Hi, I'd like us to build an electric fixed-wing drone that watches the ground. The buyers are fire services and flood-watch agencies, who work from clearings and farm tracks. They already have catapults, which pull at 6 g on two round pegs, 10 mm thick and 16 mm long, one on each flank. There's no runway, so it has to come down on rough grass; allow 10 g for that. They also have the camera: a day and thermal gimbal of 0.65 kg, 92 mm across and 125 mm tall, fixed by M3 holes on a 48 mm circle. In flight it must look ahead, to both sides and straight down, and it must never touch the ground.

I want 2.5 hours at 18 m/s and a ceiling of 3,500 m. Their chargers are for 43 V packs, and we allow 1.8 kW for the climb. Take-off mass is 10.5 kg, and it should stand a 4 g pull-up. Keep the span under 3.2 m, and no piece over 1.75 m once it's apart, because it travels in an estate car. Two people should rig it in the field with one hex key. Expect strong sun and some drizzle.

We'd sell about 400 a year, and I'd like to build it for under €4,000 without the camera. Remember who we are: a plastics-forming shop with some wood and light metal work. We have no laminating room and nobody trained for one, and there's no budget for injection moulds.

The designer's answer:

**What 10.5 kg and 2.5 hours ask for**

The weight is 103 N. If drag is a tenth of that, flying at 18 m/s takes 185 W. With propeller, motor and controller at 0.67 together, that is 276 W from the battery, and camera, video computer, radio and autopilot add 36 W. So I need about 312 W for 2.5 h, or 780 Wh. A lithium-ion pack of 12 by 4 cells of 5 Ah would hold 860 Wh, but at the 11.9 kg I reach it would last only 2.46 h. So I take cells of 5.5 Ah: the pack has 43 V and 22 Ah, holds 946 Wh and weighs 3.6 kg, almost a third of the aircraft. It goes ahead of the wing, where it balances the tail boom.

Span buys endurance. At 2.9 m the induced drag is about 2.4 N; at the full 3.2 m it would be 2.0 N, which saves some 11 W but lengthens every spar. I stay at 2.9 m.

The car rules out a one-piece wing. Two halves of 1.45 m would fit, but their joint would sit in the middle, where a 4 g pull-up bends the wing with about 126 N m. With three pieces the joints lie 650 mm out. There a panel's 95 N acts 0.3 m away and gives 28.5 N m. A carbon tube of 20 by 16 mm takes that at 63 MPa; in the middle it would see 280. The centre wing is 1,300 mm long, with carbon caps of 12 by 2 mm set 38 mm apart: 126 N m over 38 mm is 3,300 N, or 138 MPa.

For the tail I choose two panels in a V at 40° over three in a cross. That makes two servos, two plugs and two locks, all held well above the grass. At 28 m/s, 480 Pa on 0.11 m² with a coefficient of 0.8 gives 42 N a panel. Its 8 mm carbon rod bends at 197 MPa.

**A camera that hangs lower than the belly**

To see sideways the gimbal must hang out, and its lowest point is then 100 mm below the skids. Fixed there, it would need legs longer than that, in the airstream for the whole flight. I let it swing instead: a carrier turns 90° about a hinge in the belly and lays the camera forward into a bay, and a door closes under it.

Lifting its weight takes under 0.75 N m at the crank, and the servo is rated for 1.6. Landing is the real load. At 10 g the camera pulls with 64 N, 95 mm from the hinge, and the link's lever is only 16.3 mm, so the link carries about 370 N. I stop the crank 10° past dead centre with the link on a stop, so weight holds the camera up without power. The crank runs in its own brass bush in the bracket, so the servo's shaft doesn't carry that force.

The door swings 120° on two gooseneck arms. Both servos report position, and neither moves while the other is in its way. Two printed skids hold the shut door about 2.7 mm off flat ground. On soft ground it bears on a sill inside the belly. Over each skid's heel a frame has a post of 24 by 6 mm; 10 g on one skid is 1,030 N, or 7 MPa there.

**A propeller bigger than its ground clearance**

1.8 kW at about 88% gives 1.6 kW on the shaft, which at 6,330 rpm is 2.4 N m: exactly the motor's peak. The propeller is 482 mm across, but its axis is only 190 mm above the ground. Fixed blades would dig in by 51 mm, so they fold, and the controller parks them level. Each blade pulls at its pin with 0.028 kg × 663² × 0.11 m, about 1,350 N. A 4 mm shoulder screw takes that at 55 MPa in double shear and, reckoned as a loose beam, at some 430 MPa in bending, so it is grade 12.9, which yields at about 1,080.

**Skins without a laminating room**

Laminate would be lighter and stiffer, but it ties up a mould for hours and needs people we don't have. At 400 a year and €4,000 I form ASA sheet instead: 1.5 mm for the fuselage halves, 0.9 mm for the wing and tail. Ribs, webs and frames are laser-cut plywood with tenons, so they locate each other. The carbon is bought as strip, tube and rod. The upswept tips would lock in a forming tool, so they are printed, as are skids, servo frames and door arms. Hub and lock parts are turned or milled; brackets are cut and bent sheet.

Sheet has one bad habit. Glued to wood and carbon, and 30 K warmer in the sun, it is squeezed by about 80e-6 × 30 × 2,000 MPa, or 4.8 MPa. The free field between the spars is 110 mm wide and would buckle at 0.5 MPa. Spruce stringers of 4 by 4 mm cut it into strips of 25 mm, which hold to 9 MPa. Behind the rear spar the strips are up to 32 mm and hold about 5.7, a thin margin. The tail has no stringers yet, and its skins may wave; it needs them too, spaced by the same sum.

At 3,500 m the air is 35 kPa thinner, which would push on a sealed aileron's top with 1.8 kN. Every hollow control surface therefore has a 2 mm breather.

**Control, air and wiring**

Four thin bought servos move the surfaces through outside pushrods. At 18 m/s and full throw an aileron needs about 198 Pa × 0.051 m² × 0.08 m × 0.4, or 0.32 N m, and the linkage gives 0.85 continuously. For a ruddervator I estimate 0.24 against 0.55. At 28 m/s both need 2.4 times as much, which the ruddervator's servo gives only for short pulls. Hinges are aramid cloth.

In the climb about 300 W turns to heat. Two nose vents and a screened inlet under the right cheek should pass some 10 l/s, which warms by 26 K and leaves by eight holes under the boom. The motor controller sits first in the cheek inlet's air.

Six converters, each with its own fuse, feed the rails; the right and left flight servos are on separate ones. Power leads follow the walls of the camera bay, and the camera's two leads run in its middle plane, clear of the linkage. An arming plug in the right flank cuts only the motor.

**Rigging and assembly**

Frames, decks and equipment go together on the bench, then into one fuselage half, and the other half closes over them. Lapping strips line up the seam. Wings close the same way, upper skin last. Servos go in afterwards from below and stay reachable under covers.

In the field the centre wing hooks in on two dowels and takes one hand screw. Each outer panel and tail panel slides on its carbon joiner, and its plug mates by itself. An M5 cone-point screw then draws it home. A ring keeps that screw from falling out.

**Check against the brief**

- Take-off mass 10.5 kg: missed. Counting pieces I reach about 11.9 kg, an estimate to be weighed. Sheet and stringers are the price of having no laminate. I know no cheap cure, so I ask: may it fly at 12.2 kg, with 0.3 kg allowed for the changes below, which raises the launch load to 359 N a peg?
- 2.5 h at 18 m/s: to be tested. At 11.9 kg the sum is 946 Wh over 350 W, or 2.70 h, and at 12.2 kg 946 Wh over 357 W, or 2.65 h, both without the climb or a reserve. Whether the cells stand the climb's 42 A, 10.5 A each, is to be tested too. The 9 minutes over must cover climb, reserve and my guess at the drag, which a full-length flight has to show.
- 43 V: met, with 12 cells of 3.6 V in series. 1.8 kW: met only for short climbs on a well-charged pack. The motor's continuous torque is 1.6 N m, and at 36 V its 160 rpm/V can't reach 6,330 rpm. How long it can climb is to be tested; if that falls short of 3,500 m, it needs a motor with more torque and more rpm/V.
- 4 g: spar and wing joiners hold by these sums, also with 16% more mass: they then see 160 and 73 MPa, where bought carbon strip and tube usually stand over 400; the skins, the ribs at the joints and the wing's fixing to the fuselage are to be tested.
- 6 g launch: 309 N on each peg, which is 10 mm thick and 16 mm long as asked. With the hook at its very end that is 50 MPa in the aluminium; the bond behind it is to be tested.
- 10 g landing: to be tested by dropping. At 12.2 kg one skid takes 1,197 N, and its post 8 MPa.
- Span under 3.2 m: met, 2.9 m. Longest piece under 1.75 m: met, 1.57 m for the fuselage with spinner.
- Camera mount: drawn for eight M3 holes on the 48 mm circle. I ask whether the camera has that many.
- Camera view: met to the left, where the lens's top edge is 24 mm below the skids, and down, since it tilts past plumb. Missed in part ahead, where the turning blades reach 51 mm below the skids and cross the view down to about 3° under the horizon, and to the right, where the open door's edge cuts into the lens's view within about 15° of the horizon. The gimbal must hang lower, its whole lens under blade tips and door edge; bay and link have to be worked out again for that.
- Camera off the ground: met when stowed, 59 mm above the skids' soles. A landing with the lift jammed out would hit it. The carrier therefore needs a release from the stuck link, a spring that folds it in only then, and a catch that holds at 10 g and tells the door to shut, all still to be worked out.
- One hex key: met, since 2.5 mm fits all four lock screws and the rest is done by hand. Two people's rigging is to be tried.
- 3,500 m, sun and drizzle: to be tested. The fuselage drains, but it isn't watertight, so the boards need a protective lacquer. The cooling figures are sums. All six servos stalled for good in still air would overheat three converters. These need heat sinks that stand it, still to be sized; until then the battery is to be unplugged when a servo sticks on the ground.
- €4,000 and 400 a year: not costed, and the shop's hours aren't worked out. Formed sheet, laser-cut wood and bought carbon stock serve both, and no part needs an injection mould.

**Still open**

The model below shows none of these changes yet.

- Release waits for: the camera's release, spring and catch, the lower gimbal, the tail's stringers, the converters' heat sinks, the boards' lacquer, costs and hours, the answers on mass and camera holes, and every test named above.

design.py (build123d, millimetres) builds the pieces and their assembly, and ends with product, the parts list, where each made piece names the folder of its shop programs. Its other words: bodies: what moves as one, the first standing still; joins: how the copies of a body hold; joints: a tree, each at 0 in the pose drawn; stops: copies that meet at the end of a range; loops: pins that close a linkage; cables: drawn only; order: each copy with the way it comes from, and how far; show: about six seconds of the product at work; yearly: how many are made in a year; spec: the ratings, loads, sizes and flows of such a product; drives: what moves each axis; tools: tool points with their payload; balances: it walks, flies, swims or balances. Part 1 of 5:

FILE: design.py
import math
from bisect import bisect
from functools import cache

from build123d import *

# x runs aft from the wing's leading edge, y to the right wing, z up from the rear skid.

# ---------------------------------------------------------------- outer shape
# Fuselage stations: x, half width, keel, widest line, back, fullness above, fullness below
HULL = [(-446, 27, 163, 190, 217, 2.0, 2.0), (-436, 38, 150, 186, 223, 2.0, 2.0), (-418, 51, 133, 180, 229, 2.0, 2.0),
        (-392, 63, 114, 174, 232, 2.0, 2.0), (-342, 79, 85, 172, 233, 2.2, 2.1), (-276, 87, 53, 168, 233, 2.4, 2.3),
        (-200, 90, 30, 165, 233, 2.5, 2.6), (-100, 91, 15, 162, 233, 2.5, 2.9), (0, 92, 7, 160, 233, 2.5, 3.0),
        (120, 93, 3, 160, 226, 2.5, 3.0), (240, 91, 3, 162, 209, 2.6, 3.0), (320, 86, 9, 165, 199, 2.8, 3.0),
        (400, 79, 22, 167, 195, 2.8, 2.9), (480, 69, 44, 169, 194, 2.8, 2.7), (560, 57, 70, 171, 194, 2.8, 2.5),
        (650, 47, 93, 172, 193, 2.7, 2.4), (750, 38, 111, 173, 193, 2.6, 2.3), (850, 31, 126, 174, 192, 2.5, 2.3),
        (950, 28, 141, 174, 191, 2.4, 2.2), (1025, 26, 152, 174, 191, 2.3, 2.2), (1054, 20, 159, 174, 188, 2.1, 2.1),
        (1070, 8, 168, 174, 180, 2.0, 2.0)]
CAP_X, NOSE_X, END_X = HULL[0][0], HULL[3][0], HULL[-1][0]
HULL_WALL, SKIN = 1.5, 0.9  # shell and wing skin
TOOL_LEAN = 7  # the centre wing's lower skin is formed nose up, and trimmed square to its tool
SEAM_DRAFT = math.tan(math.radians(1.5))  # the halves leave their tools
BOND, SEAM = 0.15, 0.09  # glue line, and half of it where two formed edges meet
GAP = 0.5  # round hatches, door and covers

WING_Z, CHORD, HINGE_X, EDGE = 180, 300, 220, 0.9  # chord plane, chord, aileron hinge, half the trailing edge
JOINT_Y, TIP_Y, JOINT_GAP = 650, 1308, 1
WING_NOSE = [(650, 0), (720, 2), (800, 8), (1000, 37), (1150, 69), (1308, 106)]  # y, leading edge
ROOT_CREST, TIP_CREST = (92, 32, 10), (164, 21, 7)  # spar line: x, height above and depth below the chord plane
HINGE_UP, HINGE_DOWN = 15.5, 4  # wing surfaces at the hinge line
HUMP_Y, HUMP_BLEND = 140, 14  # the fuselage's back runs over the centre wing and fairs into it
TIP_RADIUS, TIP_RISE = 125, 60  # the tip bends up on this radius, through this angle
TIP_ROWS = [(0, 106, 300, 1), (50, 119, 300, 0.88), (100, 145, 301, 0.68), (140, 178, 303, 0.5),
            (170, 214, 304, 0.35), (186, 248, 302, 0.22), (192, 276, 295, 0.1)]  # length along the tip, leading edge, trailing edge, thickness

TAIL_Z, TAIL_ANGLE = 155, 40  # the panels' planes meet at this height and rise at this angle
TAIL_ROOT, FIN_TIP, TAIL_HINGE, TAIL_END = 45, 503, 1029, 1110  # along the panel; x of hinge and trailing edge
FIN_ROOT_CREST, FIN_TIP_CREST = (857, 935, 11), (926, 982, 8.5)  # leading edge, spar line, half thickness
TAIL_AT_HINGE = 7.5
HORN_ROWS = [(503, 926, 1110, 1), (520, 938, 1108, 0.94), (538, 964, 1101, 0.76), (552, 1002, 1089, 0.5), (560, 1042, 1070, 0.24)]  # as TIP_ROWS
RUDDER_CUT, RUDDER_NOTCH = (40, 42), (9, 3)  # the root corner is cut away, and the corner at the balance horn is notched: along x, along the panel
THRUST_Z = 190
UP, DOWN = (Align.CENTER, Align.CENTER, Align.MIN), (Align.CENTER, Align.CENTER, Align.MAX)


def smooth(rows, x):
    """The row at x, on curves through the rows that never overshoot them."""
    k = min(max(bisect([r[0] for r in rows], x) - 1, 0), len(rows) - 2)
    rate = lambda i, j: (rows[i + 1][j] - rows[i][j]) / (rows[i + 1][0] - rows[i][0])

    def slope(i, j):
        p, q = rate(max(i - 1, 0), j), rate(min(i, len(rows) - 2), j)
        return 2 * p * q / (p + q) if p * q > 0 else 0

    return [hermite(x, rows[k][0], rows[k][j], slope(k, j), rows[k + 1][0], rows[k + 1][j], slope(k + 1, j)) for j in range(1, len(rows[0]))]


def hermite(x, x0, a, p, x1, b, q):
    h, t = x1 - x0, (x - x0) / (x1 - x0)
    return (1 + 2 * t) * (1 - t) ** 2 * a + t * (1 - t) ** 2 * h * p + t * t * (3 - 2 * t) * b + t * t * (t - 1) * h * q


def steps(a, b, n):
    return [a + (b - a) * k / n for k in range(n + 1)]


def curve(points):
    return Edge.make_spline([Vector(p) for p in points], parameters=list(range(len(points))))


def closed(*runs):
    """A wire of splines through each run of points, joined by straight lines."""
    edges = []
    for run, after in zip(runs, runs[1:] + runs[:1]):
        if len(run) > 1:
            edges.append(curve(run))
        if (Vector(run[-1]) - Vector(after[0])).length > 1e-6:
            edges.append(Edge.make_line(run[-1], after[0]))
    return Wire(edges)


def hull_skin(x, angle):
    half, keel, mid, back, above, below = smooth(HULL, x)
    c, s = math.cos(math.radians(angle)), math.sin(math.radians(angle))
    n, high = (above, back - mid) if s > 0 else (below, mid - keel)
    r = (abs(c) ** n + abs(s) ** n) ** (-1 / n)
    return Vector(x, half * r * c, mid + (high - SEAM_DRAFT * half * r * abs(c)) * r * s)


def hull_normal(x, angle):
    along, round_ = hull_skin(x + 0.5, angle) - hull_skin(x - 0.5, angle), hull_skin(x, angle + 0.05) - hull_skin(x, angle - 0.05)
    return round_.cross(along).normalized()


def hull_point(x, angle, inset=0.0):
    """A point of the station at x, that deep under the skin. Angle 0 is the right side, 90 the back."""
    n = hull_normal(x, angle)
    return hull_skin(x, angle) - Vector(0, n.Y, n.Z) * (inset / (n.Y ** 2 + n.Z ** 2))


def hull_height(x, y, way=1):
    """z of the back (way 1) or the belly (way -1)."""
    half, keel, mid, back, above, below = smooth(HULL, x)
    n, high = (above, back - mid) if way > 0 else (below, mid - keel)
    return mid + way * (high - SEAM_DRAFT * abs(y)) * (1 - abs(y / half) ** n) ** (1 / n)


def hull_stations(inset=0.0):
    return [NOSE_X - bool(inset), -384, -374, -362, -348] + steps(-330, 990, 48) + [1014, 1033, 1047, 1057, 1064, END_X - inset]


@cache
def hull_half(inset=0.0):
    """The right half of the fuselage as a solid; with an inset, the room in it, open at the seam and the nose."""
    over = 6 * bool(inset)
    return Solid.make_loft([closed([hull_point(x, a, inset) for a in steps(-90 - over, 90 + over, 30)]) for x in hull_stations(inset)])


def hull_patch(x0, x1, middle, spread, outer, inner=None, pitch=20):
    """A part of the fuselage's wall between two insets, or without the second all that lies under it. The outer one may be a function of x."""
    angles = steps(middle - spread, middle + spread, max(16, round(spread / 3)))
    rings = [[[hull_point(x, a, outer(x) if callable(outer) else outer) for a in angles]] + ([[hull_point(x, a, inner) for a in angles[::-1]]] if inner is not None else [])
             for x in steps(x0, x1, max(round((x1 - x0) / pitch), 4))]
    return Solid.make_loft([closed(*ring) for ring in rings])


def foil(nose, crest, high, hinge, at_hinge, tail, full=0.55, edge=EDGE):
    """One side of an aerofoil as z(x): a round nose up to the crest, a curve to the hinge, and a flat run to the trailing edge."""
    slope = (edge - at_hinge) / (tail - hinge)

    def height(x):
        if x <= crest:
            return high * max(1 - ((crest - x) / (crest - nose)) ** 2, 0) ** full
        return hermite(x, crest, high, 0, hinge, at_hinge, slope) if x < hinge else at_hinge + slope * (x - hinge)

    height.nose, height.tail = nose, tail
    return height


def foil_points(side, inset=0.0, end=None, count=22, even=0.0):
    """(x, z) along one side, that deep under it, closest together at the nose."""
    points = [(side.nose + inset, 0)]
    for t in steps(0, 1, count)[1:]:
        x = side.nose + ((end or side.tail) - side.nose) * (even * t + (1 - even) * t * t * (1.5 - t / 2))
        slope = (side(x + 0.01) - side(x - 0.01)) / 0.02
        shift = inset / math.hypot(1, slope)
        points.append((x + shift * slope, side(x) - shift) if t < 1 else (x, side(x) - inset * math.hypot(1, slope)))
    return points


def spar_line(y):
    t = max(abs(y) - JOINT_Y, 0) / (TIP_Y - JOINT_Y)
    return [a + (b - a) * t for a, b in zip(ROOT_CREST, TIP_CREST)]


def wing_side(y, way):
    """The upper (way 1) or lower (way -1) surface of the wing at y, as its distance from the chord plane."""
    crest, high, deep = spar_line(y)
    nose = smooth(WING_NOSE, max(abs(y), JOINT_Y))[0]
    return foil(nose, crest, high, HINGE_X, HINGE_UP, CHORD) if way > 0 else foil(nose, crest, deep, HINGE_X, HINGE_DOWN, CHORD, 0.45)


def hump(x, y, wing=None, inset=0.0):
    """The centre wing's upper surface over the chord plane, with the fuselage's back faired into it."""
    flank = min(abs(y), 0.86 * smooth(HULL, x)[0])
    slope = (hull_height(x, flank) - hull_height(x, flank - 0.1)) * 10
    back = hull_height(x, flank) + slope * (abs(y) - flank) - WING_Z - inset * math.hypot(1, slope)
    wing = wing_side(0, 1)(x) if wing is None else wing
    return max(back, wing) + max(HUMP_BLEND - abs(back - wing), 0) ** 2 / (4 * HUMP_BLEND)


def hump_points(y, inset=0.0):
    """A section of the centre wing's upper skin: open at the front over the fuselage, with a round nose beside it."""
    open_ = smooth([(0, 1), (98, 1), (119, 0), (HUMP_Y, 0)], abs(y))[0]
    points = foil_points(wing_side(0, 1), inset, even=0.3 * open_)
    return [(x - inset * open_ * (k == 0), y, hump(x, y, z, inset)) for k, (x, z) in enumerate(points)]


def centre_top(ring, half_span):
    """A solid through the sections ring(y) over the fuselage, run on straight to both sides."""
    middle = Solid.make_loft([ring(y) for y in steps(-HUMP_Y, HUMP_Y, 40)])
    ends = middle.faces().sort_by(Axis.Y)
    return middle.fuse(*[Solid.extrude(end, (0, way * (half_span - HUMP_Y), 0)) for end, way in ((ends[0], -1), (ends[-1], 1))])


def foil_ring(side, y, way, end=None):
    """The section of one skin at y."""
    return closed(*([(x, y, way * z) for x, z in foil_points(side, inset, end)][::turn] for inset, turn in ((0, 1), (SKIN, -1))))


def panel_skin(way):
    """The right outer panel's upper or lower skin, which ends ahead of the aileron."""
    skin = Solid.make_loft([foil_ring(wing_side(y, way), y, way, HINGE_X - 1) for y in steps(JOINT_Y + JOINT_GAP, TIP_Y - 2 * SEAM, 12)])
    return skin.split(Plane.XY.offset(way * SEAM), Keep.TOP if way > 0 else Keep.BOTTOM)


def tip_ring(along, inset=0.0):
    """The tip's section at that length along its bend; with an inset, the room in it."""
    nose, tail, thick = smooth(TIP_ROWS, along)
    turn = min(max(along, 0) / TIP_RADIUS, math.radians(TIP_RISE))
    out, up = Vector(0, math.cos(turn), math.sin(turn)), Vector(0, -math.sin(turn), math.cos(turn))
    origin = Vector(0, 0, TIP_RADIUS) - up * TIP_RADIUS + out * (along - turn * TIP_RADIUS)
    sides = []
    for way in (1, -1):
        side = scaled(wing_side(TIP_Y, way), nose, tail, thick)
        end = tail - 22 - along / 20 if inset else tail
        sides.append([origin + Vector(x, 0, 0) + up * way * z for x, z in foil_points(side, inset, end, 16)[2 * bool(inset):]])
    return closed(sides[0], sides[1][::-1])


def scaled(side, nose, tail, thick):
    """That side of an aerofoil between other edges, and thinner, but with the same trailing edge."""
    def height(x):
        along = (x - nose) / (tail - nose)
        return side(side.nose + along * (side.tail - side.nose)) * thick + EDGE * (1 - thick) * max(along, 0) ** 0.5

    height.nose, height.tail = nose, tail
    return height


def tail_side(u):
    """Either surface of a tail panel, u along it."""
    t = (min(u, FIN_TIP) - TAIL_ROOT) / (FIN_TIP - TAIL_ROOT)
    nose, crest, high = [a + (b - a) * t for a, b in zip(FIN_ROOT_CREST, FIN_TIP_CREST)]
    side = foil(nose, crest, high, TAIL_HINGE, TAIL_AT_HINGE, TAIL_END, 0.5)
    return side if u <= FIN_TIP else scaled(side, *smooth(HORN_ROWS, u))


def tail_place(side):
    """A tail panel's frame: x aft, y along the panel toward the right, z out of its upper face."""
    return Location((0, 0, TAIL_Z), (side * TAIL_ANGLE, 0, 0))


def rounded(corners):
    """A face with straight sides through corners (u, v) or (u, v, radius)."""
    with BuildSketch() as sketch:
        with BuildLine():
            Polyline(*[c[:2] for c in corners], close=True)
        make_face()
        for c in corners:
            if len(c) > 2 and c[2]:
                fillet(sketch.vertices().sort_by_distance((c[0], c[1], 0))[0], c[2])
    face = sketch.sketch.face()
    return face if face.normal_at().Z > 0 else -face


def shrunk(corners, by):
    """The same anticlockwise outline, that much smaller all round."""
    out = []
    for a, b, c in zip(corners[-1:] + corners[:-1], corners, corners[1:] + corners[:1]):
        m, n = (Vector(p[1] - q[1], q[0] - p[0]).normalized() for p, q in ((a, b), (b, c)))
        spot = Vector(b[:2]) + (m + n) * (by / (1 + m.dot(n)))
        out.append((spot.X, spot.Y, b[2] - by if len(b) > 2 and b[2] else 0))
    return out


def oblong(x0, x1, y0, y1, radius=0):
    return [(x0, y0, radius), (x1, y0, radius), (x1, y1, radius), (x0, y1, radius)]


def both_sides(half):
    """An anticlockwise outline from its corners at positive y, given from the front aft."""
    return [(x, -y, r) for x, y, r in half] + half[::-1]


def hull_ring(x, inset=0.0):
    return closed(*([hull_point(x, a, inset) for a in steps(start, start + 180, 24)] for start in (-90, 90)))


def hull_body(x0, x1, inset=0.0, count=6):
    return Solid.make_loft([hull_ring(x, inset) for x in steps(x0, x1, count)])


def hull_angle(x, z, inset=0.0):
    """The angle at which the station's right side is at height z."""
    low, high = -90, 90
    for _ in range(24):
        low, high = ((low + high) / 2, high) if hull_point(x, (low + high) / 2, inset).Z < z else (low, (low + high) / 2)
    return low


def on_hull(x, angle):
    """A frame on the skin, z outward and x aft."""
    n = hull_normal(x, angle)
    return Location(Plane(hull_skin(x, angle), x_dir=Vector(1, 0, 0) - n * n.X, z_dir=n))


def on_surface(side, x, y, way, deep=0.0):
    """A frame that deep under a wing or tail surface, z outward and x aft."""
    slope = (side(x + 0.5) - side(x - 0.5))
    return Location(Plane((x, y, way * side(x)), x_dir=(1, 0, way * slope), z_dir=(-slope, 0, way))) * Pos(0, 0, -deep)


def knee(pivot, crank, pin, link, way):
    """The direction (degrees) of a crank about pivot whose link ends at pin, all in one plane."""
    reach = math.dist(pivot, pin)
    return math.degrees(math.atan2(pin[1] - pivot[1], pin[0] - pivot[0]) + way * math.acos((reach ** 2 + crank ** 2 - link ** 2) / (2 * reach * crank)))


def polar(centre, radius, angle):
    return centre[0] + radius * math.cos(math.radians(angle)), centre[1] + radius * math.sin(math.radians(angle))


# ---------------------------------------------------------------- fuselage
SIDES = (1, -1)  # right, left
INSIDE, LINING = HULL_WALL + BOND, SKIN + 0.18  # frames and ribs lie this deep under the skin
PLY, PLY_MID, PLY_THICK = 3, 4, 6
PLAY, TENON, DRAIN = 0.2, 16, 10  # in slots and bonded holes; width of the wing's tenons; notch in each frame's keel
LEAST_SLOT = 4.2  # a mortise in thick plywood is no narrower, and glue fills the rest
FRONT_HATCH = both_sides([(-262, 62, 36), (-17, 62, 26)])
REAR_HATCH = both_sides([(328, 62, 30), (533, 34, 26)])
LIP_WIDTH, LIP_WALL = 7, 1.3
LATCH_KNOB, LATCH_SLOT = 16, (11, 3.2)  # knob from the hatch's end; its slot
BAY = both_sides([(3, 56, 38), (241, 56, 8)])
DOOR_RELIEF = 2  # more gap on the hinge side
SILL_HALF, SILL_WALL, SILL_OPENING = 63, 2.5, both_sides([(9, 50, 32), (236, 50, 4)])  # the shut door lies on it all round, and it takes the landing
SKID_THICK, SKID_HEEL, SKID_HALF, SKIDS = 2.8, 6.8, 18, {"front": (-150, -4), "rear": (248, 390)}  # the front one deepens to its heel, so that both stand level
KEEL_POST = 24  # over each skid's heel, it leads the landing up into the frame
SADDLE_X, SADDLE_GAP, ROUTER_R = (-2.5, CHORD + 1), 0.3, 1.6
CAP_GAP, CAP_HOLE, VENT = 0.4, 44, (33, 158, 16)  # vent: y, z, diameter
CHIN_INLET = oblong(-345, -295, 23, 49, 12)  # under the right cheek: fresh air for the motor controller
SCREEN_LAP, SCREEN_BED, SCREEN_THICK, SCREEN_ANGLES = 6, HULL_WALL + 0.1, 0.4, (-60, 26)  # its screen, bonded inside; the middle and spread of its place on the hull
OUTLETS, OUTLET_ANGLE, OUTLET_D = steps(572, 644, 3), -66, 16  # the cooling air leaves under the boom's root
ARMING_AT, ARMING_PLUG, ARMING_SCREWS = (-80, 150), (20.6, 10.6, 16), 32  # in the right flank: x, z; the plug's section and its grip; pitch
CAP_SCREW_X, CAP_SCREW_ANGLES, RING_X, RING_WALL = NOSE_X - 6, (35, 145, 270), NOSE_X - 12, 5
FIREWALL_X, FRONT_WALL_X, DOWEL_FRAME_X, BAY_FRAME_X, SADDLE_FRAME_X, REAR_WALL_X, BOOM_FRAME_X = -374, -276, -9, 248, 302, 545, 765  # front faces
TAIL_BLOCK_X = (914, 970)
STRIP_HALF, STRIP_WALL = 10, 1  # a strip inside each seam lines the halves up and laps them
STRIPS = {"front keel": (FIREWALL_X + PLY_THICK, DOWEL_FRAME_X, -1), "rear keel": (BAY_FRAME_X + PLY_THICK, TAIL_BLOCK_X[0], -1),
          "front back": (FIREWALL_X + PLY_THICK, FRONT_WALL_X, 1), "rear back": (REAR_WALL_X + PLY_MID, TAIL_BLOCK_X[0], 1)}  # from, to, up or down
TRAY_Z, SHELF_Z, SADDLE_Z, TAB, TAB_Y = 62, 100, 162, 20, 18  # undersides of the decks, and their tabs
LEFT_WAY, RIGHT_WAY, WAY_D, WAY_BUSH = (-64, 78), (72, 140), 12, 14  # cable ways along the left and right wall: bore and shank of their bushes
WING_DOWEL, WING_SCREW_X, SEAL = (40, 203, 6, 24), 266, (8, 5)  # dowel: y, z, diameter, length; foam: width, free thickness
DOWEL_BUSH = (14, 1.5, 10, 6.1, 7.5)  # flange and its height, shank, bore, and the relief that lets the wing tilt
SADDLE_WINDOW, RAIL_X = (10, BAY_FRAME_X - 8, 76, 16), (12, 296)  # from, to, half width, radius; the wing sits on a rail along each side of it
WING_SOCKET_AT, WING_SOCKET = (WING_SCREW_X, 30), (16, 7, 22, 1.5)  # x, y; shank, its flat from the axis, flange and its height
PEG_X, PEG_Z, PEG_FLANGE, PEG, PEG_CIRCLE, PAD = 118, 54, (26, 3), (10, 16), 18, (110, 13, 6)  # pad: length, half angle, thickness
ANTENNA_X, ANTENNA_Y, ANTENNA_LEAN, ANTENNA, NAVIGATION_X, NAVIGATION = 456, 61, 21, (14, 88), 738, (44, 44)
ANTENNA_FOOT = (5, 5, 20)  # radius and height of its top, flare
SMA, SMA_NUT, SMA_STUD = 6.35, (8, 2), (9, 13)  # SMA thread, 1/4-36; the bulkhead nut's flats and height; a rod antenna holds the stud between these heights

# ---------------------------------------------------------------- wing and tail, inside
SPAR_X, CAP, PANEL_CAP = ROOT_CREST[0], (12, 2), (10, 1.5)  # carbon spar caps
ROOT_RIB_Y, PANEL_RIB_Y, REAR_SPAR_X, RIB_END = 50, (743, 803, 930, 1055, 1180), 208, 268  # inner faces
ROOT_LAP_Z = 5  # the root ribs hang the fuselage from the spar: they lap its web this low, and keep their depth above it
CENTRE_RIB_Y = (197, 347, 497, SADDLE_WINDOW[2] - (PLY_THICK + PLY) / 2)  # the last stands over the saddle's rail
NOSE_WALL, NOSE_ROOM, WING_NOSE_STRIP, FIN_NOSE_STRIP = 0.8, 16, (-2.7, 9), (-4, 4)  # a strip laps each leading edge inside: z of its edges; the ribs begin behind it
# Spruce stringers part the skins into strips too narrow to buckle in the sun, as a laminate's core would
STRINGER, STRINGER_BED, STRINGER_LENGTH = (4, 4), {1: LINING, -1: SKIN + 0.12}, {"centre": 572, "long": 646, "outer": 497, "root": 85}  # width, depth; how deep they lie under each skin
NOSE_LINES, BOX_LINES = [(58, 150), (33, 120), (61, 147)], [(125, 178), (153, 191), (181, 203)]  # x at the wing joint and at the tip; in the nose, one above and two below
TRAILING_X = {1: (244, 279.5), -1: (244,)}  # behind the centre wing's rear spar, above and below; the last one above joins both skins
JOINER_AT, JOINER, SLEEVE = (70, 11), (20, 16, 300), (22, 155)  # x, z; outside, bore, length; outside, length
WING_PLUG_AT, WING_PIN_AT, PLUG_D, PIN_D, TIP_WALL = (160, 9), (196, 7), 9, 6, 1.2
PLUG_FLAT, PLUG_FLANGE, PIN_SLOT = 3.8, (12, 0.45), 8  # only the joiner places a panel fore and aft: the pin behind it runs in a slot
WING_LOCK_X, TAIL_LOCK_X, LOCK_DEEP, LOCK_DOT, LOCK_KEY = 126, 958, 12.6, 5, 25  # its screw and its key hole, from the root rib
LOCK_BODY, LOCK_PILOT, LOCK_STEP = (12, 33, -6, 11.5), (9, 3.5), (12, 0.4)  # the step, from this length on, follows the skin's fall toward the tip
LOCK_THREAD, LOCK_SCREW = 5, (6, 1.25, 0.3)  # ISO 4027 M5 x 6: its length, its tip
LOCK_BOSS, LOCK_FLOOR, LOCK_TRAVEL = (11, 12.2, 7.3), 8.5, 2  # the boss in the skin: diameter, top, bore; the ring's seat in it; the screw frees the pin after 0.9
LOCK_RING, RING_SKIRT = (8, 0.75, 2.4, 3), (7, 5.2)  # the screw's stop: thread, pitch, length of thread, key; its skirt, outside and inside
LOCK_NECK, LOCK_TIP, LOCK_GROOVE = 3.6, 7, 2.5  # the pin's tip lies beyond the screw, its groove begins before it
LOCK_HEAD, LOCK_FLOAT, TAIL_PIN, GLUE_GROOVES = (11, 1.5), 0.5, 60, (5, 2, (4, 10))  # a wing's pin floats between head and clip; a tail's is bonded
AILERON_Y, AILERON_TOP, TAPE, TAPE_WIDTH = (659, 1302), 1, 2 * SEAM, 16
HINGE_SLOPE = math.degrees(math.atan2(HINGE_UP - EDGE, CHORD - HINGE_X))
AILERON_FRAME = Location((HINGE_X, 0, HINGE_UP), (0, HINGE_SLOPE, 0))  # its top face, from the hinge line
THROW = 20
# Each hollow control surface breathes through a hole in its gap, and each tip through its rib into the panel
BREATHER, AILERON_BREATHER_Z, RUDDER_BREATHER, TIP_BREATHER = 2, -11, (1044, -3), (152, 6)  # diameter; under the top face; x, z; x, z
FIN_RIB_U, RUDDER_RIB_U, FIN_WEB_X, BEVEL, HINGE_GAP = (198, 258, 320), 507, 970, 10, 1
FIN_SPAR_X, FIN_SPAR_U, RUDDER_SPAR_U = TAIL_HINGE - TAPE_WIDTH / 2, (TAIL_ROOT, FIN_TIP - 6), (TAIL_ROOT + 6, FIN_TIP - 6)
RUDDER_ROOT = TAIL_ROOT + HINGE_GAP
TAIL_JOINER_X, TAIL_JOINER, TAIL_PLUG_X = 925, (8, 8, 190), 992  # joiner: diameter, inner end, length
TAIL_SLEEVE = (10, FIN_RIB_U[-1] + PLY - TAIL_ROOT + JOINT_GAP)  # the main spar, through all ribs; its end is the panel's stop
STUB_END, STUB_FOOT = 1058, 18
WING_BUSH, BUSH_HOLE, WING_PLATE_Z, FORMER_X = (16, 12, 6.4, 209), 16.5, 184, (0.5, 290)  # head, shank, bore, top
FRONT_FORMER_Y, FORMER_EASE = 99, (86, 0.11)  # half width; from where and how steeply its ends fall away from the skin
PROBE_Y, PROBE_X, PROBE_Z = 598, (25, 80), -24
PROBE_ANTENNA = (10, 46)
# Servo seats: origin on the output's axis in the arm's plane, z into the wing, the case inboard
WING_SERVO, TAIL_SERVO, SERVO_ARM = (145, 790), (952, 245), 15
SERVO_CASE, SERVO_LUGS = (-8, 22, 3, 36, 10), [(-11.5, 29), (25.5, 29)]  # 30 x 33 x 10 wing servo
SERVO_BAY, COVER_Z, COVER_WALL = (-22, 36, -44, 13), -6.7, 1.5
SERVO_PLUG_AT, SERVO_SOCKET, SOCKET_SEAT = (28, -13), (9, 6.5, 12), 0.6  # the socket's mouth, behind the servo; width, height, length; its seat in the frame
SERVO_PLUG, HARNESS_Y = (7.2, 4.4, 10, 6), 3  # width, height, length, and how far it goes in; the harness enters the frame here
COVER_SCREWS = [(x, y) for x in (-17.5, 31.5) for y in (-40, 9)]
HORN_FOOT, HORN_SHEET, HORN_HOLE, WING_HORN_X, TAIL_HORN_X = (24, 12), 1.2, (-7, 10.5), 232, 1034
HORN_SCREW_X, HORN_SCREW_Y, HORN_BLOCK = (8, 19), -6.6, (12, 42)  # in the foot; the block under it: width, end behind the hinge
CLEVIS, PUSHROD, CLEVIS_CHEEKS = 18, 55, (2.9, 1.1, -3.9)  # y of the plain cheek's face, the slot's side, the tapped cheek's face
CLEVIS_PIN, ROD_BUSH, BUSH_PRESS = (1.99, 4, 1.6, 3), (3, 2.03, 2), 0.03  # shoulder and its length, thread and its length; the bush's seat, bore and length

# ---------------------------------------------------------------- drive
MOUNT_SHEET, MOTOR, MOTOR_CIRCLE, MOUNT_CIRCLE, MOTOR_SHAFT = 3, (50, 56), 30, 62, (6, 22)
MOUNT_ANGLES, MOUNT_ARM, AIR_WAY = (45, 135, 225, 315), 11, (22, 42)  # the air passes the motor between the mount's arms: width and reach of its ways
MOTOR_X = FIREWALL_X - MOUNT_SHEET
HUB_X, YOKE, BLADE_PIN_Y, BLADE_ROOT, FORK_Y = CAP_X - 6, (10, 16), 25, 8, 19  # the yoke's seat; its depth and height
BLADE_PIN, BLADE_PIN_PLAY, BLADE_PIN_THREAD = 4, 0.02, (3, 7)  # a shoulder screw, which slides through both cheeks and takes a lock nut
COLLET, CONE, BACKPLATE = (-15, 24, 20, 17), (10, 1.7), (44, 3, 18, 13)  # collet: ends, bore and slit depth; cone: half angle, start
SLIT, CONE_THROAT = 0.8, (8.2, -CONE[1] - 0.1 / math.tan(math.radians(CONE[0])))
SPINNER = [(-3, 27), (4, 26.5), (16, 23.5), (28, 18), (39, 11), (46, 5)]  # ahead of the seat, radius
SPINNER_SLOT, SPINNER_SCREW_SEAT, PIN_ROOM = 15, 32, (27, 9)  # room for the blade pins' heads and nuts: width, top
BLADE = [(4, 7, 7, 0, 0), (14, 9, 6.5, 20, -1), (30, 21, 6, 38, -5), (52, 33, 5, 35, -7), (82, 38, 4.4, 27, -4), (116, 35, 3.6, 20, 2),
         (156, 27, 2.8, 16, 11), (192, 16, 1.8, 13, 19), (210, 8, 1.2, 12, 23), (216, 3, 0.8, 12, 24)]  # from the pin: chord, thickness, pitch angle, rake
BLADE_HEEL, BLADE_FOLD, PROPELLER_ANGLE = -12, (59, 53.5), 4  # folded, the right and the left blade lie on the nose cap; cranked blades would lie closer

# ---------------------------------------------------------------- camera and door, as they hang when out
PAN_X, CAMERA_TOP, TILT_DROP, BALL = 170, 25, 79, 45
DAMPER, DAMPER_CIRCLE = (12, 10, 1.2), 48  # diameter, height, wall
DAMPER_SPOTS, SNUBBER_SPOTS = ([polar((0, 0), DAMPER_CIRCLE / 2, first + 90 * k) for k in range(4)] for first in (0, 45))
# A snubber stands free in its grommet, and takes over from the isolators after this gap, whichever way the camera is thrown
SNUBBER_GAP, GROMMET, SNUBBER, SNUBBER_WASHER = 1.5, (12, 8, 14, 2), (6, 14, 1.5), (15, 3.2, 1)  # grommet: hole, bore, flange and its height; foot, flange and its height
P_CLIP, CLIP_SCREW, CARRIER_CLIP_X, BRACKET_CLIP_Z = (6, 10, 1.2), (11, 4.4), 35, 89  # for the camera's leads: bore, width, band; its screw's offset and hole
LIFT_AT, LIFT_SWING, LIFT_ROCKER, LIFT_SERVO_AT, LIFT_STOP = (215, 60), 90, 22, (230.2, 116.1), (-29, 99.4)  # x, z; the stop's y, z
SHEET, CARRIER_SHEET, BRACKET_HALF, CARRIER_HALF, BRACKET_BOLTS = 2, 3, 39, 35.5, [(y, z) for y in (-18, 18) for z in (55, 148)]
DOOR_AT, DOOR_SWING, DOOR_ROCKER, DOOR_SPOKE, DOOR_SERVO_AT, DOOR_PIN, GOOSENECK, ARM_THICK = (62, 36), 120, 15, 106, (60, 93), 4, (20.5, 25.5), 12  # y, z
DOOR_RIB, DOOR_SCREW_ANGLES = (-47, 51, 5.5), (-105, -75)  # the arms and a rib run across the door: from y, to y, height
DOOR_RIB_X, DOOR_RIB_END, LINK_ROOM = 130, 41, 11  # the rib ends where it swings clear of the sill; the sill's notch for the link
DOOR_JOURNAL, DOOR_COLLAR, DOOR_END_PLAY = 18, (8, 1), 0.4  # with the door unscrewed, each arm swings in and slides off its pin
CRANK, LINK, LINK_END, LINK_BUSH, SPACER = 17, 55, 4.7, (7, 2.2, 4.8, 2.2), 8  # bush: flange and its height, journal and its length
SERVO_EARS, SERVO_EAR, CRANK_TOP, CRANK_THICK = [(x, y) for x in (-34.85, 14.65) for y in (-5, 5)], 2.5, 17, 3.5  # standard servo
# The lift's crank runs in a bush of its own in the bracket, so that a landing's load passes the servo by
LIFT_SPACER, LIFT_JOURNAL, JOURNAL_PLAY, CRANK_HUB, LIFT_ARM = 18, (12, 12), 0.04, 15, 3  # journal: diameter, length; the arm stands clear of the bush's flange
CRANK_BUSH, CRANK_NUT = (16, 10, 20, 0.9), (19, 2.5)  # M16 x 1: shank and its length, flange and its height; the nut's flats and height
SPLINE, CRANK_SCREW = (25, 5.4, 5.9, 3.6), (6, 3.2)  # the servo's 25-tooth spline: root, tip, depth in the crank; the counterbore for its screw
LIFT_CRANK_TOP = CRANK_TOP + LIFT_SPACER - SPACER
LIFT_CRANK_FOOT = LIFT_CRANK_TOP - LIFT_ARM - LIFT_JOURNAL[1]
DOOR_ARM_X = (38, BAY_FRAME_X - SPACER - CRANK_TOP)
STOWED = Pos(LIFT_AT[0], 0, LIFT_AT[1]) * Rot(0, LIFT_SWING, 0) * Pos(-LIFT_AT[0], 0, -LIFT_AT[1])

# ---------------------------------------------------------------- electrics
BATTERY_X, BATTERY, STRAP_X, STRAP = -232, (180, 80, 135), (-190, -95), (20, 1.2)
STOP_X, STOP_TENON, STOP_HIGH = (BATTERY_X - PLY_THICK - 0.5, BATTERY_X + BATTERY[0] + 0.5), 60, 8  # against landing and launch
CONTROLLER_Z, CONTROLLER, CONTROLLER_HOLES, CONTROLLER_FINS = 135, (76, 38, 28), (86, 26), 14
BOARD_Z, BOARD, BOARD_HOLES, BOARD_THICK = 135, (120, 96), (110, 86), 1.6
BOARD_ROWS = (2, -14, -30)  # two converters in each
BOARD_PLUGS = {"battery": (-34, 32), "motor controller": (15, 37), "autopilot": (-51, BOARD_ROWS[0] - 1), "camera": (48.5, BOARD_ROWS[0] + 1),
               "video computer": (55.5, BOARD_ROWS[0] + 1), "right servos": (-51, BOARD_ROWS[1] + 4), "left servos": (51, BOARD_ROWS[1] - 4),
               "radio": (-51, BOARD_ROWS[2] - 1), "lift and door": (51, BOARD_ROWS[2] - 3)}  # their first pins
SERVO_BOARD_AT, SERVO_BOARD, SERVO_BOARD_ROWS = (368, -54), (104, 32), (-4, 11)  # on the shelf, left of the autopilot; the rows of its outputs and inputs
SERVO_BOARD_HOLES = [(x, y) for x in (-48, 48) for y in (-12, 12)] + [(2.5, 10)]
SERVO_BOARD_PLUGS = {**{name: (x, SERVO_BOARD_ROWS[0]) for name, x in (("wing", -41), ("tail", -19), ("signals", 2.5), ("lift", 22), ("door", 41.5))},
                     **{name: (x, SERVO_BOARD_ROWS[1]) for name, x in (("left servos", -30.5), ("right servos", -14.5), ("lift and door", 32))}}  # their middles
VIDEO_Z, VIDEO, VIDEO_HOLES = 138, (64, 44, 16), (74, 34)
RADIO_X, RADIO, RADIO_HOLES = 484, (62, 44, 20), (72, 34)
AUTOPILOT_X, AUTOPILOT, AUTOPILOT_PLATE, AUTOPILOT_HOLES = 385, (85, 44, 13), (92, 70), (70, 58)
ISOLATOR, FOOT_PLATE, FAN = (12, 12, 0.6), 2.5, (40, 10)  # isolator: diameter, height, wall
# The autopilot's latching sockets carry signals and its own 5 V; no two have the same number of poles: x, y, poles
AUTOPILOT_SOCKETS = {"power": (-20, 11, 6), "airspeed": (0, 11, 4), "radio": (20, 11, 5), "motor controller": (-20, -11, 3), "signals": (8, -11, 10)}
AIRSPEED_AT, AIRSPEED = (38, 8), (22, 16, 8)  # in a window of the right end rib, reached with the panel off
WASHER, BIG_WASHER = (7, 3.2, 0.5), (16, 8.4, 1.6)  # ISO 7089 M3, M8


# ================================================================ fuselage
def saddle_outline():
    """What the wing takes out of the fuselage, seen from the side."""
    lower, (front, rear) = wing_side(0, -1), SADDLE_X
    line = [(x, WING_Z - lower(x) - SADDLE_GAP) for x in steps(4, rear - ROUTER_R, 30)]
    with BuildSketch() as sketch:
        with BuildLine():
            Polyline((rear, line[-1][1] + ROUTER_R), (rear, WING_Z + 80), (front, WING_Z + 80), (front, WING_Z))
            Polyline((front, WING_Z), (front + 2, line[0][1]), line[0])
            Spline(*line)
            RadiusArc(line[-1], (rear, line[-1][1] + ROUTER_R), -ROUTER_R)
        make_face()
    return sketch.sketch.face()


def antenna_seat(side):
    return Location((ANTENNA_X, side * ANTENNA_Y, hull_height(ANTENNA_X, ANTENNA_Y)), (-side * ANTENNA_LEAN, 0, 0))


def peg_seat(side):
    return on_hull(PEG_X, 90 - side * (90 - hull_angle(PEG_X, PEG_Z)))


def arming_seat():
    return on_hull(ARMING_AT[0], hull_angle(*ARMING_AT))


def arming_screws():
    return [arming_seat() * Pos(s * ARMING_SCREWS / 2, 0) for s in SIDES]


def arming_section(play=0.0):
    length, width, _ = ARMING_PLUG
    return rounded(shrunk(oblong(-length / 2, length / 2, -width / 2, width / 2, 2), -play))


def peg_screws():
    return [Pos(*polar((0, 0), PEG_CIRCLE / 2, a)) for a in (45, 135, 225, 315)]


def tail_axis(x, u, side=1, z=0.0):
    """A frame in the tail panel's plane, z outward along the panel."""
    return tail_place(side) * Location((x, side * u, z), (-side * 90, 0, 0))


def lock_seat(surface, x, rib, side=1):
    """On the lock pin's axis at the root rib, y outward."""
    return on_surface(surface(rib + LOCK_DOT), x, side * rib, 1, LOCK_DEEP) * Rot(0, 0, 90 - side * 90)


def wing_lock(side=1):
    return lock_seat(lambda y: wing_side(y, 1), WING_LOCK_X, JOINT_Y + JOINT_GAP + PLY_THICK, side)


def tail_lock(side=1):
    return lock_seat(tail_side, TAIL_LOCK_X, TAIL_ROOT + PLY_MID, side)


def tail_sockets():
    """Joiner, lock pin and plug at a tail root: x, z, diameter of the hole."""
    pin = tail_lock().position
    return [(TAIL_JOINER_X, 0, TAIL_JOINER[0] + PLAY), (pin.X, pin.Z, PIN_D + PLAY), (TAIL_PLUG_X, 0, PLUG_D + PLAY)]


def hull_holes():
    """The drilled holes of the right half: frame with z outward, diameter."""
    return ([(antenna_seat(1), 6.5)] + [(peg_seat(1) * p, 3.4) for p in peg_screws()]
            + [(on_hull(x, OUTLET_ANGLE), OUTLET_D) for x in OUTLETS] + [(tail_axis(x, TAIL_ROOT - 8, 1, z), d) for x, z, d in tail_sockets()])


@cache
def fuselage_shell():
    with BuildPart() as shell:
        add(hull_half())
        add(hull_half(HULL_WALL), mode=Mode.SUBTRACT)
        split(bisect_by=Plane.XZ.offset(-SEAM), keep=Keep.BOTTOM)
        for hatch in (FRONT_HATCH, REAR_HATCH):
            extrude(Pos(0, 0, WING_Z - 10) * rounded(shrunk(hatch, -GAP)), 80, mode=Mode.SUBTRACT)
        extrude(rounded(BAY), 30, mode=Mode.SUBTRACT)
        extrude(Plane.XZ * saddle_outline(), 120, both=True, mode=Mode.SUBTRACT)
        with Locations((NAVIGATION_X, 0, hull_height(NAVIGATION_X, 0))):
            Cylinder(6.5 / 2, 10, mode=Mode.SUBTRACT)
        for place, d in hull_holes():
            with Locations(place):
                Cylinder(d / 2, 24, mode=Mode.SUBTRACT)
    return shell.part


def make_fuselage_right():
    with BuildPart() as shell:
        add(fuselage_shell())
        extrude(arming_seat() * arming_section(0.4), 5, both=True, mode=Mode.SUBTRACT)
        with Locations(*arming_screws()):
            Cylinder(3.4 / 2, 10, mode=Mode.SUBTRACT)
        extrude(rounded(CHIN_INLET), CONTROLLER_Z, mode=Mode.SUBTRACT)
    return shell.part


def make_fuselage_left():
    return mirrored(fuselage_shell())


def hull_panel(outline, middle, outer, inner, spread=62):
    """The part of the fuselage's wall between two insets that lies within an outline seen from above."""
    xs = [c[0] for c in outline]
    with BuildPart() as panel:
        add(hull_patch(min(xs) - 5, max(xs) + 5, middle, spread, outer, inner))
        extrude(Pos(0, 0, -10) * rounded(outline), 260, mode=Mode.INTERSECT)
    return panel.part


def latch_seats(hatch):
    """On the hatch's skin at each knob, x pointing the way that the bolt shoots."""
    return [on_hull(hatch[0][0] + LATCH_KNOB, 90) * Rot(0, 0, 180), on_hull(hatch[1][0] - LATCH_KNOB, 90)]


def latch_slots(hatch):
    reach = LATCH_KNOB + (LATCH_SLOT[0] - LATCH_SLOT[1]) / 2
    return [hatch[0][0] + reach, hatch[1][0] - reach]


def hatch_cover(outline):
    with BuildPart() as hatch:
        add(hull_panel(outline, 90, 0, HULL_WALL))
        with BuildSketch(Plane.XY.offset(WING_Z)):
            with Locations(*[(x, 0) for x in latch_slots(outline)]):
                SlotOverall(*LATCH_SLOT)
        extrude(amount=70, mode=Mode.SUBTRACT)
    return hatch.part


def hatch_lip(outline):
    with BuildPart() as lip:
        add(hull_panel(shrunk(outline, -LIP_WIDTH - GAP), 90, INSIDE, INSIDE + LIP_WALL, 70))
        extrude(rounded(shrunk(outline, LIP_WIDTH - GAP)), 260, mode=Mode.SUBTRACT)
    return lip.part


def make_front_hatch():
    return hatch_cover(FRONT_HATCH)


def make_rear_hatch():
    return hatch_cover(REAR_HATCH)


def make_front_lip():
    return hatch_lip(FRONT_HATCH)


def make_rear_lip():
    return hatch_lip(REAR_HATCH)


def make_inlet_screen():  # water-repellent polyester mesh, 60% open, against grass, grit and spray; drawn without its meshes
    middle, spread = SCREEN_ANGLES
    return hull_panel(shrunk([corner[:2] for corner in CHIN_INLET], -SCREEN_LAP), middle, SCREEN_BED, SCREEN_BED + SCREEN_THICK, spread)


def seam_strip(which):
    start, end, way = STRIPS[which]
    return hull_panel(oblong(start + BOND, end - BOND, -STRIP_HALF, STRIP_HALF), 90 * way, INSIDE, INSIDE + STRIP_WALL, 30)


def make_front_keel_strip():
    return seam_strip("front keel")


def make_rear_keel_strip():
    return seam_strip("rear keel")


def make_front_back_strip():
    return seam_strip("front back")


def make_rear_back_strip():
    with BuildPart() as strip:
        add(seam_strip("rear back"))
        with Locations((NAVIGATION_X, 0, hull_height(NAVIGATION_X, 0))):
            Cylinder(6.5 / 2, 12, mode=Mode.SUBTRACT)
    return strip.part


def sill_outline():
    return both_sides([(DOWEL_FRAME_X + PLY_THICK + BOND, SILL_HALF, BAY[0][2] + 4), (BAY_FRAME_X - BOND, SILL_HALF, BAY[1][2])])


def sill_opening():
    """What the camera passes, with a notch for each gooseneck."""
    with BuildSketch() as sketch:
        add(rounded(SILL_OPENING))
        for x, ahead in zip(DOOR_ARM_X, (2, LINK_ROOM)):
            add(rounded(oblong(x - ahead, x + ARM_THICK + 1, 0, BAY[-1][1], 4)))
    return sketch.sketch.face()


def make_door_sill():
    with BuildPart() as sill:
        add(hull_panel(sill_outline(), -90, INSIDE, INSIDE + SILL_WALL, 50))
        extrude(sill_opening(), 60, mode=Mode.SUBTRACT)
    return sill.part


def door_outline():
    return [(x, y - DOOR_RELIEF * (y > 0), r) for x, y, r in shrunk(BAY, GAP)]


def door_seats(x):
    """On the door's skin at the two screws of the arm whose front face is at x."""
    return [on_hull(x + ARM_THICK / 2, angle) for angle in DOOR_SCREW_ANGLES]


def make_door():
    with BuildPart() as door:
        add(hull_panel(door_outline(), -90, 0, HULL_WALL, 45))
        with Locations(*[seat for x in DOOR_ARM_X for seat in door_seats(x)]):
            Cylinder(2.4 / 2, 8, mode=Mode.SUBTRACT)
    return door.part


def skid_outline(which):
    return oblong(*SKIDS[which], -SKID_HALF, SKID_HALF, SKID_HALF - 2)


def make_front_skid():
    start, end = SKIDS["front"]
    return hull_panel(skid_outline("front"), -90, lambda x: -SKID_THICK - (SKID_HEEL - SKID_THICK) * (x - start) / (end - start), -BOND, 25)


def make_rear_skid():
    return hull_panel(skid_outline("rear"), -90, -SKID_THICK, -BOND, 25)


def cap_seats():
    return [on_hull(CAP_SCREW_X, a) for a in CAP_SCREW_ANGLES]


def make_nose_cap():
    with BuildPart() as cap:
        add(hull_body(CAP_X, NOSE_X - CAP_GAP, 0, 10))
        add(hull_body(CAP_X + HULL_WALL, NOSE_X + 1, HULL_WALL, 10), mode=Mode.SUBTRACT)
        with BuildSketch(Plane.YZ.offset(CAP_X - 1)):
            with Locations((0, THRUST_Z)):
                Circle(CAP_HOLE / 2)
            with Locations(*[(s * VENT[0], VENT[1]) for s in SIDES]):
                Circle(VENT[2] / 2)
        extrude(amount=40, mode=Mode.SUBTRACT)
        with Locations(*cap_seats()):
            Cylinder(2.4 / 2, 8, mode=Mode.SUBTRACT)
    return cap.part

def make_nose_ring():
    with BuildPart() as ring:
        add(hull_body(RING_X, FIREWALL_X, INSIDE, 10))
        add(hull_body(RING_X - 1, FIREWALL_X + 1, INSIDE + RING_WALL, 4), mode=Mode.SUBTRACT)
        extrude(Face(hull_ring(FIREWALL_X - 1.5, INSIDE)), 40, both=True, mode=Mode.INTERSECT)  # lands in place of sharp edges
        extrude(Face(hull_ring(RING_X + 1.5, INSIDE + RING_WALL)), 40, both=True, mode=Mode.SUBTRACT)
        with Locations(*cap_seats()):
            Cylinder(1.7 / 2, 16, mode=Mode.SUBTRACT)
    return ring.part


def station(x, thick):
    """A frame's outline (y, z): what fits the shell and its seam strips at both of its faces. A notch lets water run along the keel to the door."""
    nearest = lambda a, inset: min((hull_point(at, a, inset) for at in (x, x + thick)), key=lambda p: math.hypot(p.Y, p.Z - smooth(HULL, x)[2]))
    ring = lambda inset: Face(closed(*([tuple(nearest(a, inset))[1:] for a in steps(start, start + 180, 24)] for start in (-90, 90))))
    with BuildSketch() as sketch:
        add(ring(INSIDE))
        for start, end, way in STRIPS.values():
            if start < x < end:
                with Locations((0, hull_height(x, 0, way))):
                    Rectangle(2 * STRIP_HALF + 1, 30, mode=Mode.SUBTRACT)
                add(ring(INSIDE + STRIP_WALL + BOND))
        with Locations((0, nearest(-90, INSIDE).Z)):
            Circle(DRAIN / 2, mode=Mode.SUBTRACT)
    return sketch.sketch


def mortise(u0, u1, v0, v1):
    """The hole for a tenon of this section."""
    return rounded(shrunk(oblong(u0, u1, v0, v1), -PLAY / 2))


def keyed(centre, d, flat):
    """A round section with a flat toward x."""
    with BuildSketch() as sketch:
        with Locations(centre):
            Circle(d / 2)
            with Locations((flat + d / 2, 0)):
                Rectangle(d, d, mode=Mode.SUBTRACT)
    return sketch.sketch.face()


def plug_hole(centre, d=PLUG_D, flat=PLUG_FLAT):
    return keyed(centre, d + PLAY, flat + PLAY / 2)


def tab_slots(z, thick):
    return [rounded(oblong(s * TAB_Y - (TAB + PLAY) / 2, s * TAB_Y + (TAB + PLAY) / 2, z, z + thick + PLAY)) for s in SIDES]


def grid(centre, pitch):
    return [(centre[0] + a * pitch[0] / 2, centre[1] + b * pitch[1] / 2) for a in (-1, 1) for b in (-1, 1)]


def plate(outline, thick, windows=(), holes=()):
    """A flat piece with windows (faces) and holes (u, v, diameter)."""
    with BuildPart() as piece:
        with BuildSketch():
            add(outline)
            for window in windows:
                add(window, mode=Mode.SUBTRACT)
            for u, v, d in holes:
                with Locations((u, v)):
                    Circle(d / 2, mode=Mode.SUBTRACT)
        extrude(amount=thick, dir=(0, 0, 1))
    return piece.part


def sized(spots, d):
    return [(*spot, d) for spot in spots]


PILOT, INSERT_HOLE = 2.1, {3: 5.2, 4: 7.2, 6: 9.2}  # for 2.9 tapping screws; for the flanged inserts
MOUNT_BOLTS = [polar((0, THRUST_Z), MOUNT_CIRCLE / 2, a) for a in MOUNT_ANGLES]
WAYS = sized([LEFT_WAY, RIGHT_WAY], WAY_BUSH + PLAY)


def make_firewall():
    (width, reach), top = AIR_WAY, THRUST_Z + AIR_WAY[0] / 2
    ways = [rounded(oblong(-reach, reach, top - width, top, 8)), rounded(oblong(-width / 2, width / 2, THRUST_Z - reach, top, 8))]
    return plate(station(FIREWALL_X, PLY_THICK), PLY_THICK, ways,
                 [(0, THRUST_Z, MOTOR_CIRCLE + 10)] + sized(MOUNT_BOLTS, INSERT_HOLE[4]))


def make_front_wall():
    windows = [rounded(oblong(s * 48 - 20, s * 48 + 20, 100, 186, 16)) for s in SIDES] + [rounded(oblong(-30, 30, 192, 216, 10))]
    return plate(station(FRONT_WALL_X, PLY_MID), PLY_MID, windows + tab_slots(TRAY_Z, PLY_MID), sized(grid((0, CONTROLLER_Z), CONTROLLER_HOLES[::-1]), 3.4))


def keel_windows(half, foot, top, radius):
    """A window on each side of a frame's keel post."""
    return [rounded(oblong(*sorted((s * KEEL_POST / 2, s * half)), foot, top, radius)) for s in SIDES]


def make_dowel_frame():
    windows = [*keel_windows(40, 22, 52, 12), rounded(oblong(-38, 38, 108, 152, 12)), rounded(oblong(-28, 28, 184, 216, 12))]
    holes = sized([(s * WING_DOWEL[0], WING_DOWEL[1]) for s in SIDES], DOWEL_BUSH[2] + PLAY) + sized(grid((0, BOARD_Z), BOARD_HOLES), PILOT)
    return plate(station(DOWEL_FRAME_X, PLY_THICK), PLY_THICK, windows + tab_slots(TRAY_Z, PLY_MID) + tab_slots(SADDLE_Z, PLY_THICK),
                 holes + WAYS + [(*DOOR_AT, DOOR_PIN + PLAY)])


def make_saddle_seal():  # on the dowel frame, down to the saddle plate; the wing's front former squeezes it by 30 %
    width, thick = SEAL
    foot = hull_angle(0, SADDLE_Z + PLY_THICK + 1, INSIDE)
    outer, inner = ([tuple(hull_point(0, a, INSIDE + 0.3 + deep))[1:] for a in steps(foot + deep / 4, 180 - foot - deep / 4, 24)] for deep in (0, width))
    return plate(Face(closed(outer, inner[::-1])), thick)


def make_bay_frame():
    y, z = DOOR_SERVO_AT
    windows = [rounded(oblong(-100, 100, SADDLE_Z, 240)), rounded(oblong(-24, 24, 70, 134, 10)), *keel_windows(36, 16, 40, 10),
               rounded(oblong(-76, -44, 94, 146, 12)), rounded(oblong(y - 10.3, y + 10.3, z - 10.4, z + 30.6))]
    holes = sized(BRACKET_BOLTS, INSERT_HOLE[4]) + sized([(y + b, z - a) for a, b in SERVO_EARS], PILOT)
    return plate(station(BAY_FRAME_X, PLY_THICK), PLY_THICK, windows, holes + WAYS + [(*DOOR_AT, DOOR_PIN + PLAY)])


def make_saddle_frame():
    windows = [rounded(oblong(-52, 52, 32, 88, 22))] + [rounded(oblong(s * 61 - 13, s * 61 + 13, 112, 158, 11)) for s in SIDES]
    return plate(station(SADDLE_FRAME_X, PLY_MID), PLY_MID, windows + tab_slots(SHELF_Z, PLY)
                 + tab_slots(SADDLE_Z, PLY_THICK), sized(grid((0, VIDEO_Z), VIDEO_HOLES), INSERT_HOLE[3]))


def make_rear_wall():
    return plate(station(REAR_WALL_X, PLY_MID), PLY_MID, [rounded(oblong(-38, 38, 116, 178, 22))] + tab_slots(SHELF_Z, PLY))


def make_boom_frame():
    return plate(station(BOOM_FRAME_X, PLY), PLY, [rounded(oblong(-21, 21, 132, 182, 18))])


def deck(x0, x1, z, thick, tabs):
    """The outline (x, y) of a level plate between two frames, with tabs that long at its ends."""
    half = [(x, min(hull_point(x, hull_angle(x, at, INSIDE), INSIDE).Y for at in (z, z + thick))) for x in steps(x0, x1, 8)]
    with BuildSketch() as sketch:
        add(Face(closed([(x, -y) for x, y in half], half[::-1])))
        with Locations(*[((x0 + x1 - tabs[0] + tabs[1]) / 2, s * TAB_Y) for s in SIDES]):
            Rectangle(x1 - x0 + sum(tabs), TAB)
    return sketch.sketch


def make_battery_tray():
    slots = [rounded(oblong(x - 16, x + 16, s * 41 - 2, s * 41 + 2, 1.5)) for x in STRAP_X for s in SIDES]
    mortises = [mortise(x, x + PLY_THICK, -STOP_TENON / 2, STOP_TENON / 2) for x in STOP_X]
    return plate(deck(FRONT_WALL_X + PLY_MID, DOWEL_FRAME_X, TRAY_Z, PLY_MID, (PLY_MID, PLY_THICK)), PLY_MID,
                 slots + mortises + [rounded(oblong(sum(STRAP_X) / 2 - 24, sum(STRAP_X) / 2 + 24, -24, 24, 10))])


def make_battery_stop():
    top, half = TRAY_Z + PLY_MID, STOP_TENON / 2
    return plate(rounded(both_sides([(TRAY_Z, half, 0), (top, half, 0), (top, half + 6, 0), (top + STOP_HIGH, half + 6, 4)])), PLY_THICK)


def make_saddle_plate():
    start, end, half, radius = SADDLE_WINDOW
    return plate(deck(DOWEL_FRAME_X + PLY_THICK, SADDLE_FRAME_X, SADDLE_Z, PLY_THICK, (PLY_THICK, PLY_MID)), PLY_THICK,
                 [rounded(oblong(start, end, -half, half, radius)), rounded(oblong(262, 292, -62, -22, 10)), plug_hole(WING_SOCKET_AT, *WING_SOCKET[:2])],
                 [(WING_SCREW_X, 0, INSERT_HOLE[6])])


def make_saddle_rail():  # the wing's seat in roll; its foot lies in the saddle plate's window
    (start, end, _, radius), floor = SADDLE_WINDOW, SADDLE_Z + PLY_THICK
    foot = [(RAIL_X[1], floor), (end - radius, floor), (end - radius, SADDLE_Z), (start + radius, SADDLE_Z), (start + radius, floor), (RAIL_X[0], floor)]
    return plate(Face(closed([(x, WING_Z - wing_side(0, -1)(x) - 0.03) for x in steps(*RAIL_X, 40)], *[[corner] for corner in foot])), PLY_THICK)


def make_dowel_bush():  # z = 0 under its flange
    flange, high, shank, bore, relief = DOWEL_BUSH
    return turned([(relief / 2, -PLY_THICK), (shank / 2 - 0.5, -PLY_THICK), (shank / 2, 0.5 - PLY_THICK), (shank / 2, 0), (flange / 2, 0), (flange / 2, high),
                   (bore / 2 + 0.5, high), (bore / 2, high - 0.5), (bore / 2, 0), (relief / 2, -(relief - bore) / 2 * math.tan(math.radians(20)))])


SERVO_BOARD_FEET = [(SERVO_BOARD_AT[0] + x, SERVO_BOARD_AT[1] + y) for x, y in SERVO_BOARD_HOLES]


def make_avionics_shelf():
    holes = sized(grid((AUTOPILOT_X, 0), AUTOPILOT_HOLES) + grid((RADIO_X, 0), RADIO_HOLES) + SERVO_BOARD_FEET, INSERT_HOLE[3])
    return plate(deck(SADDLE_FRAME_X + PLY_MID, REAR_WALL_X, SHELF_Z, PLY, (PLY_MID, PLY_MID)), PLY,
                 [rounded(oblong(330, 430, -18, 18, 12)), rounded(oblong(RADIO_X - 22, RADIO_X + 22, -12, 12, 8))], holes)


def make_autopilot_plate():
    length, width = AUTOPILOT_PLATE
    return plate(rounded(oblong(-length / 2, length / 2, -width / 2, width / 2, 8)), PLY, holes=sized(grid((0, 0), AUTOPILOT_HOLES), 3.4))


def make_launch_peg():
    with BuildPart() as peg:
        Cylinder(PEG_FLANGE[0] / 2, PEG_FLANGE[1], align=UP)
        Cylinder(PEG[0] / 2, PEG_FLANGE[1] + PEG[1], align=UP)
        chamfer(peg.edges().sort_by(Axis.Z)[-1], 1)
        with Locations(*peg_screws()):
            Cylinder(3.4 / 2, 2 * PEG_FLANGE[1], mode=Mode.SUBTRACT)
    return peg.part


def make_peg_pad():  # in the peg's frame
    length, spread, thick = PAD
    middle, seat = hull_angle(PEG_X, PEG_Z), peg_seat(1).inverse()
    wall = lambda x, a: (seat * Pos(hull_point(PEG_X + x, a, INSIDE + 0.1))).position
    sag = wall(0, middle).Z - min(wall(s * length / 2, middle).Z for s in SIDES)
    face, back = [wall(0, a) for a in steps(middle - spread / 2, middle + spread / 2, 6)], -INSIDE - thick
    with BuildPart() as pad:
        add(Solid.make_loft([closed([(x, p.Y, p.Z - sag * bool(x)) for p in face], [(x, face[-1].Y, back)], [(x, face[0].Y, back)]) for x in (-length / 2, 0, length / 2)]))
        with Locations(*peg_screws()):
            Cylinder(4 / 2, 30, mode=Mode.SUBTRACT)  # for M3 heat-set inserts
    return pad.part


@cache
def make_antenna_foot_right():  # in its seat's frame
    radius, top, flare = ANTENNA_FOOT
    with BuildPart() as foot:
        with Locations((0, 0, top)):
            Cone(radius + 24 * math.tan(math.radians(flare)), radius, 24, align=DOWN)
        add(antenna_seat(1).inverse() * hull_patch(ANTENNA_X - 30, ANTENNA_X + 30, 30, 80, -BOND), mode=Mode.SUBTRACT)
        Cylinder(6.5 / 2, 30, mode=Mode.SUBTRACT)
    return foot.part


def make_antenna_foot_left():
    return mirrored(make_antenna_foot_right())


def make_tail_block():
    with BuildPart() as block:
        add(hull_body(*TAIL_BLOCK_X, INSIDE, 3))
        with BuildSketch(Plane.YZ.offset(TAIL_BLOCK_X[0])):
            add(rounded([(0, TAIL_Z + 9, 3), (17, TAIL_Z + 25, 3), (0, TAIL_Z + 33, 20), (-17, TAIL_Z + 25, 3)]))  # the tail's cables
        extrude(amount=TAIL_BLOCK_X[1] - TAIL_BLOCK_X[0], mode=Mode.SUBTRACT)
        for (x, z, d), start in zip(tail_sockets(), (TAIL_JOINER[1], TAIL_ROOT + PLY_MID + LOCK_KEY + LOCK_TIP - TAIL_PIN)):
            with Locations(*[tail_axis(x, start, s, z) for s in SIDES]):
                Cylinder(d / 2, 40, align=UP, mode=Mode.SUBTRACT)
    return block.part
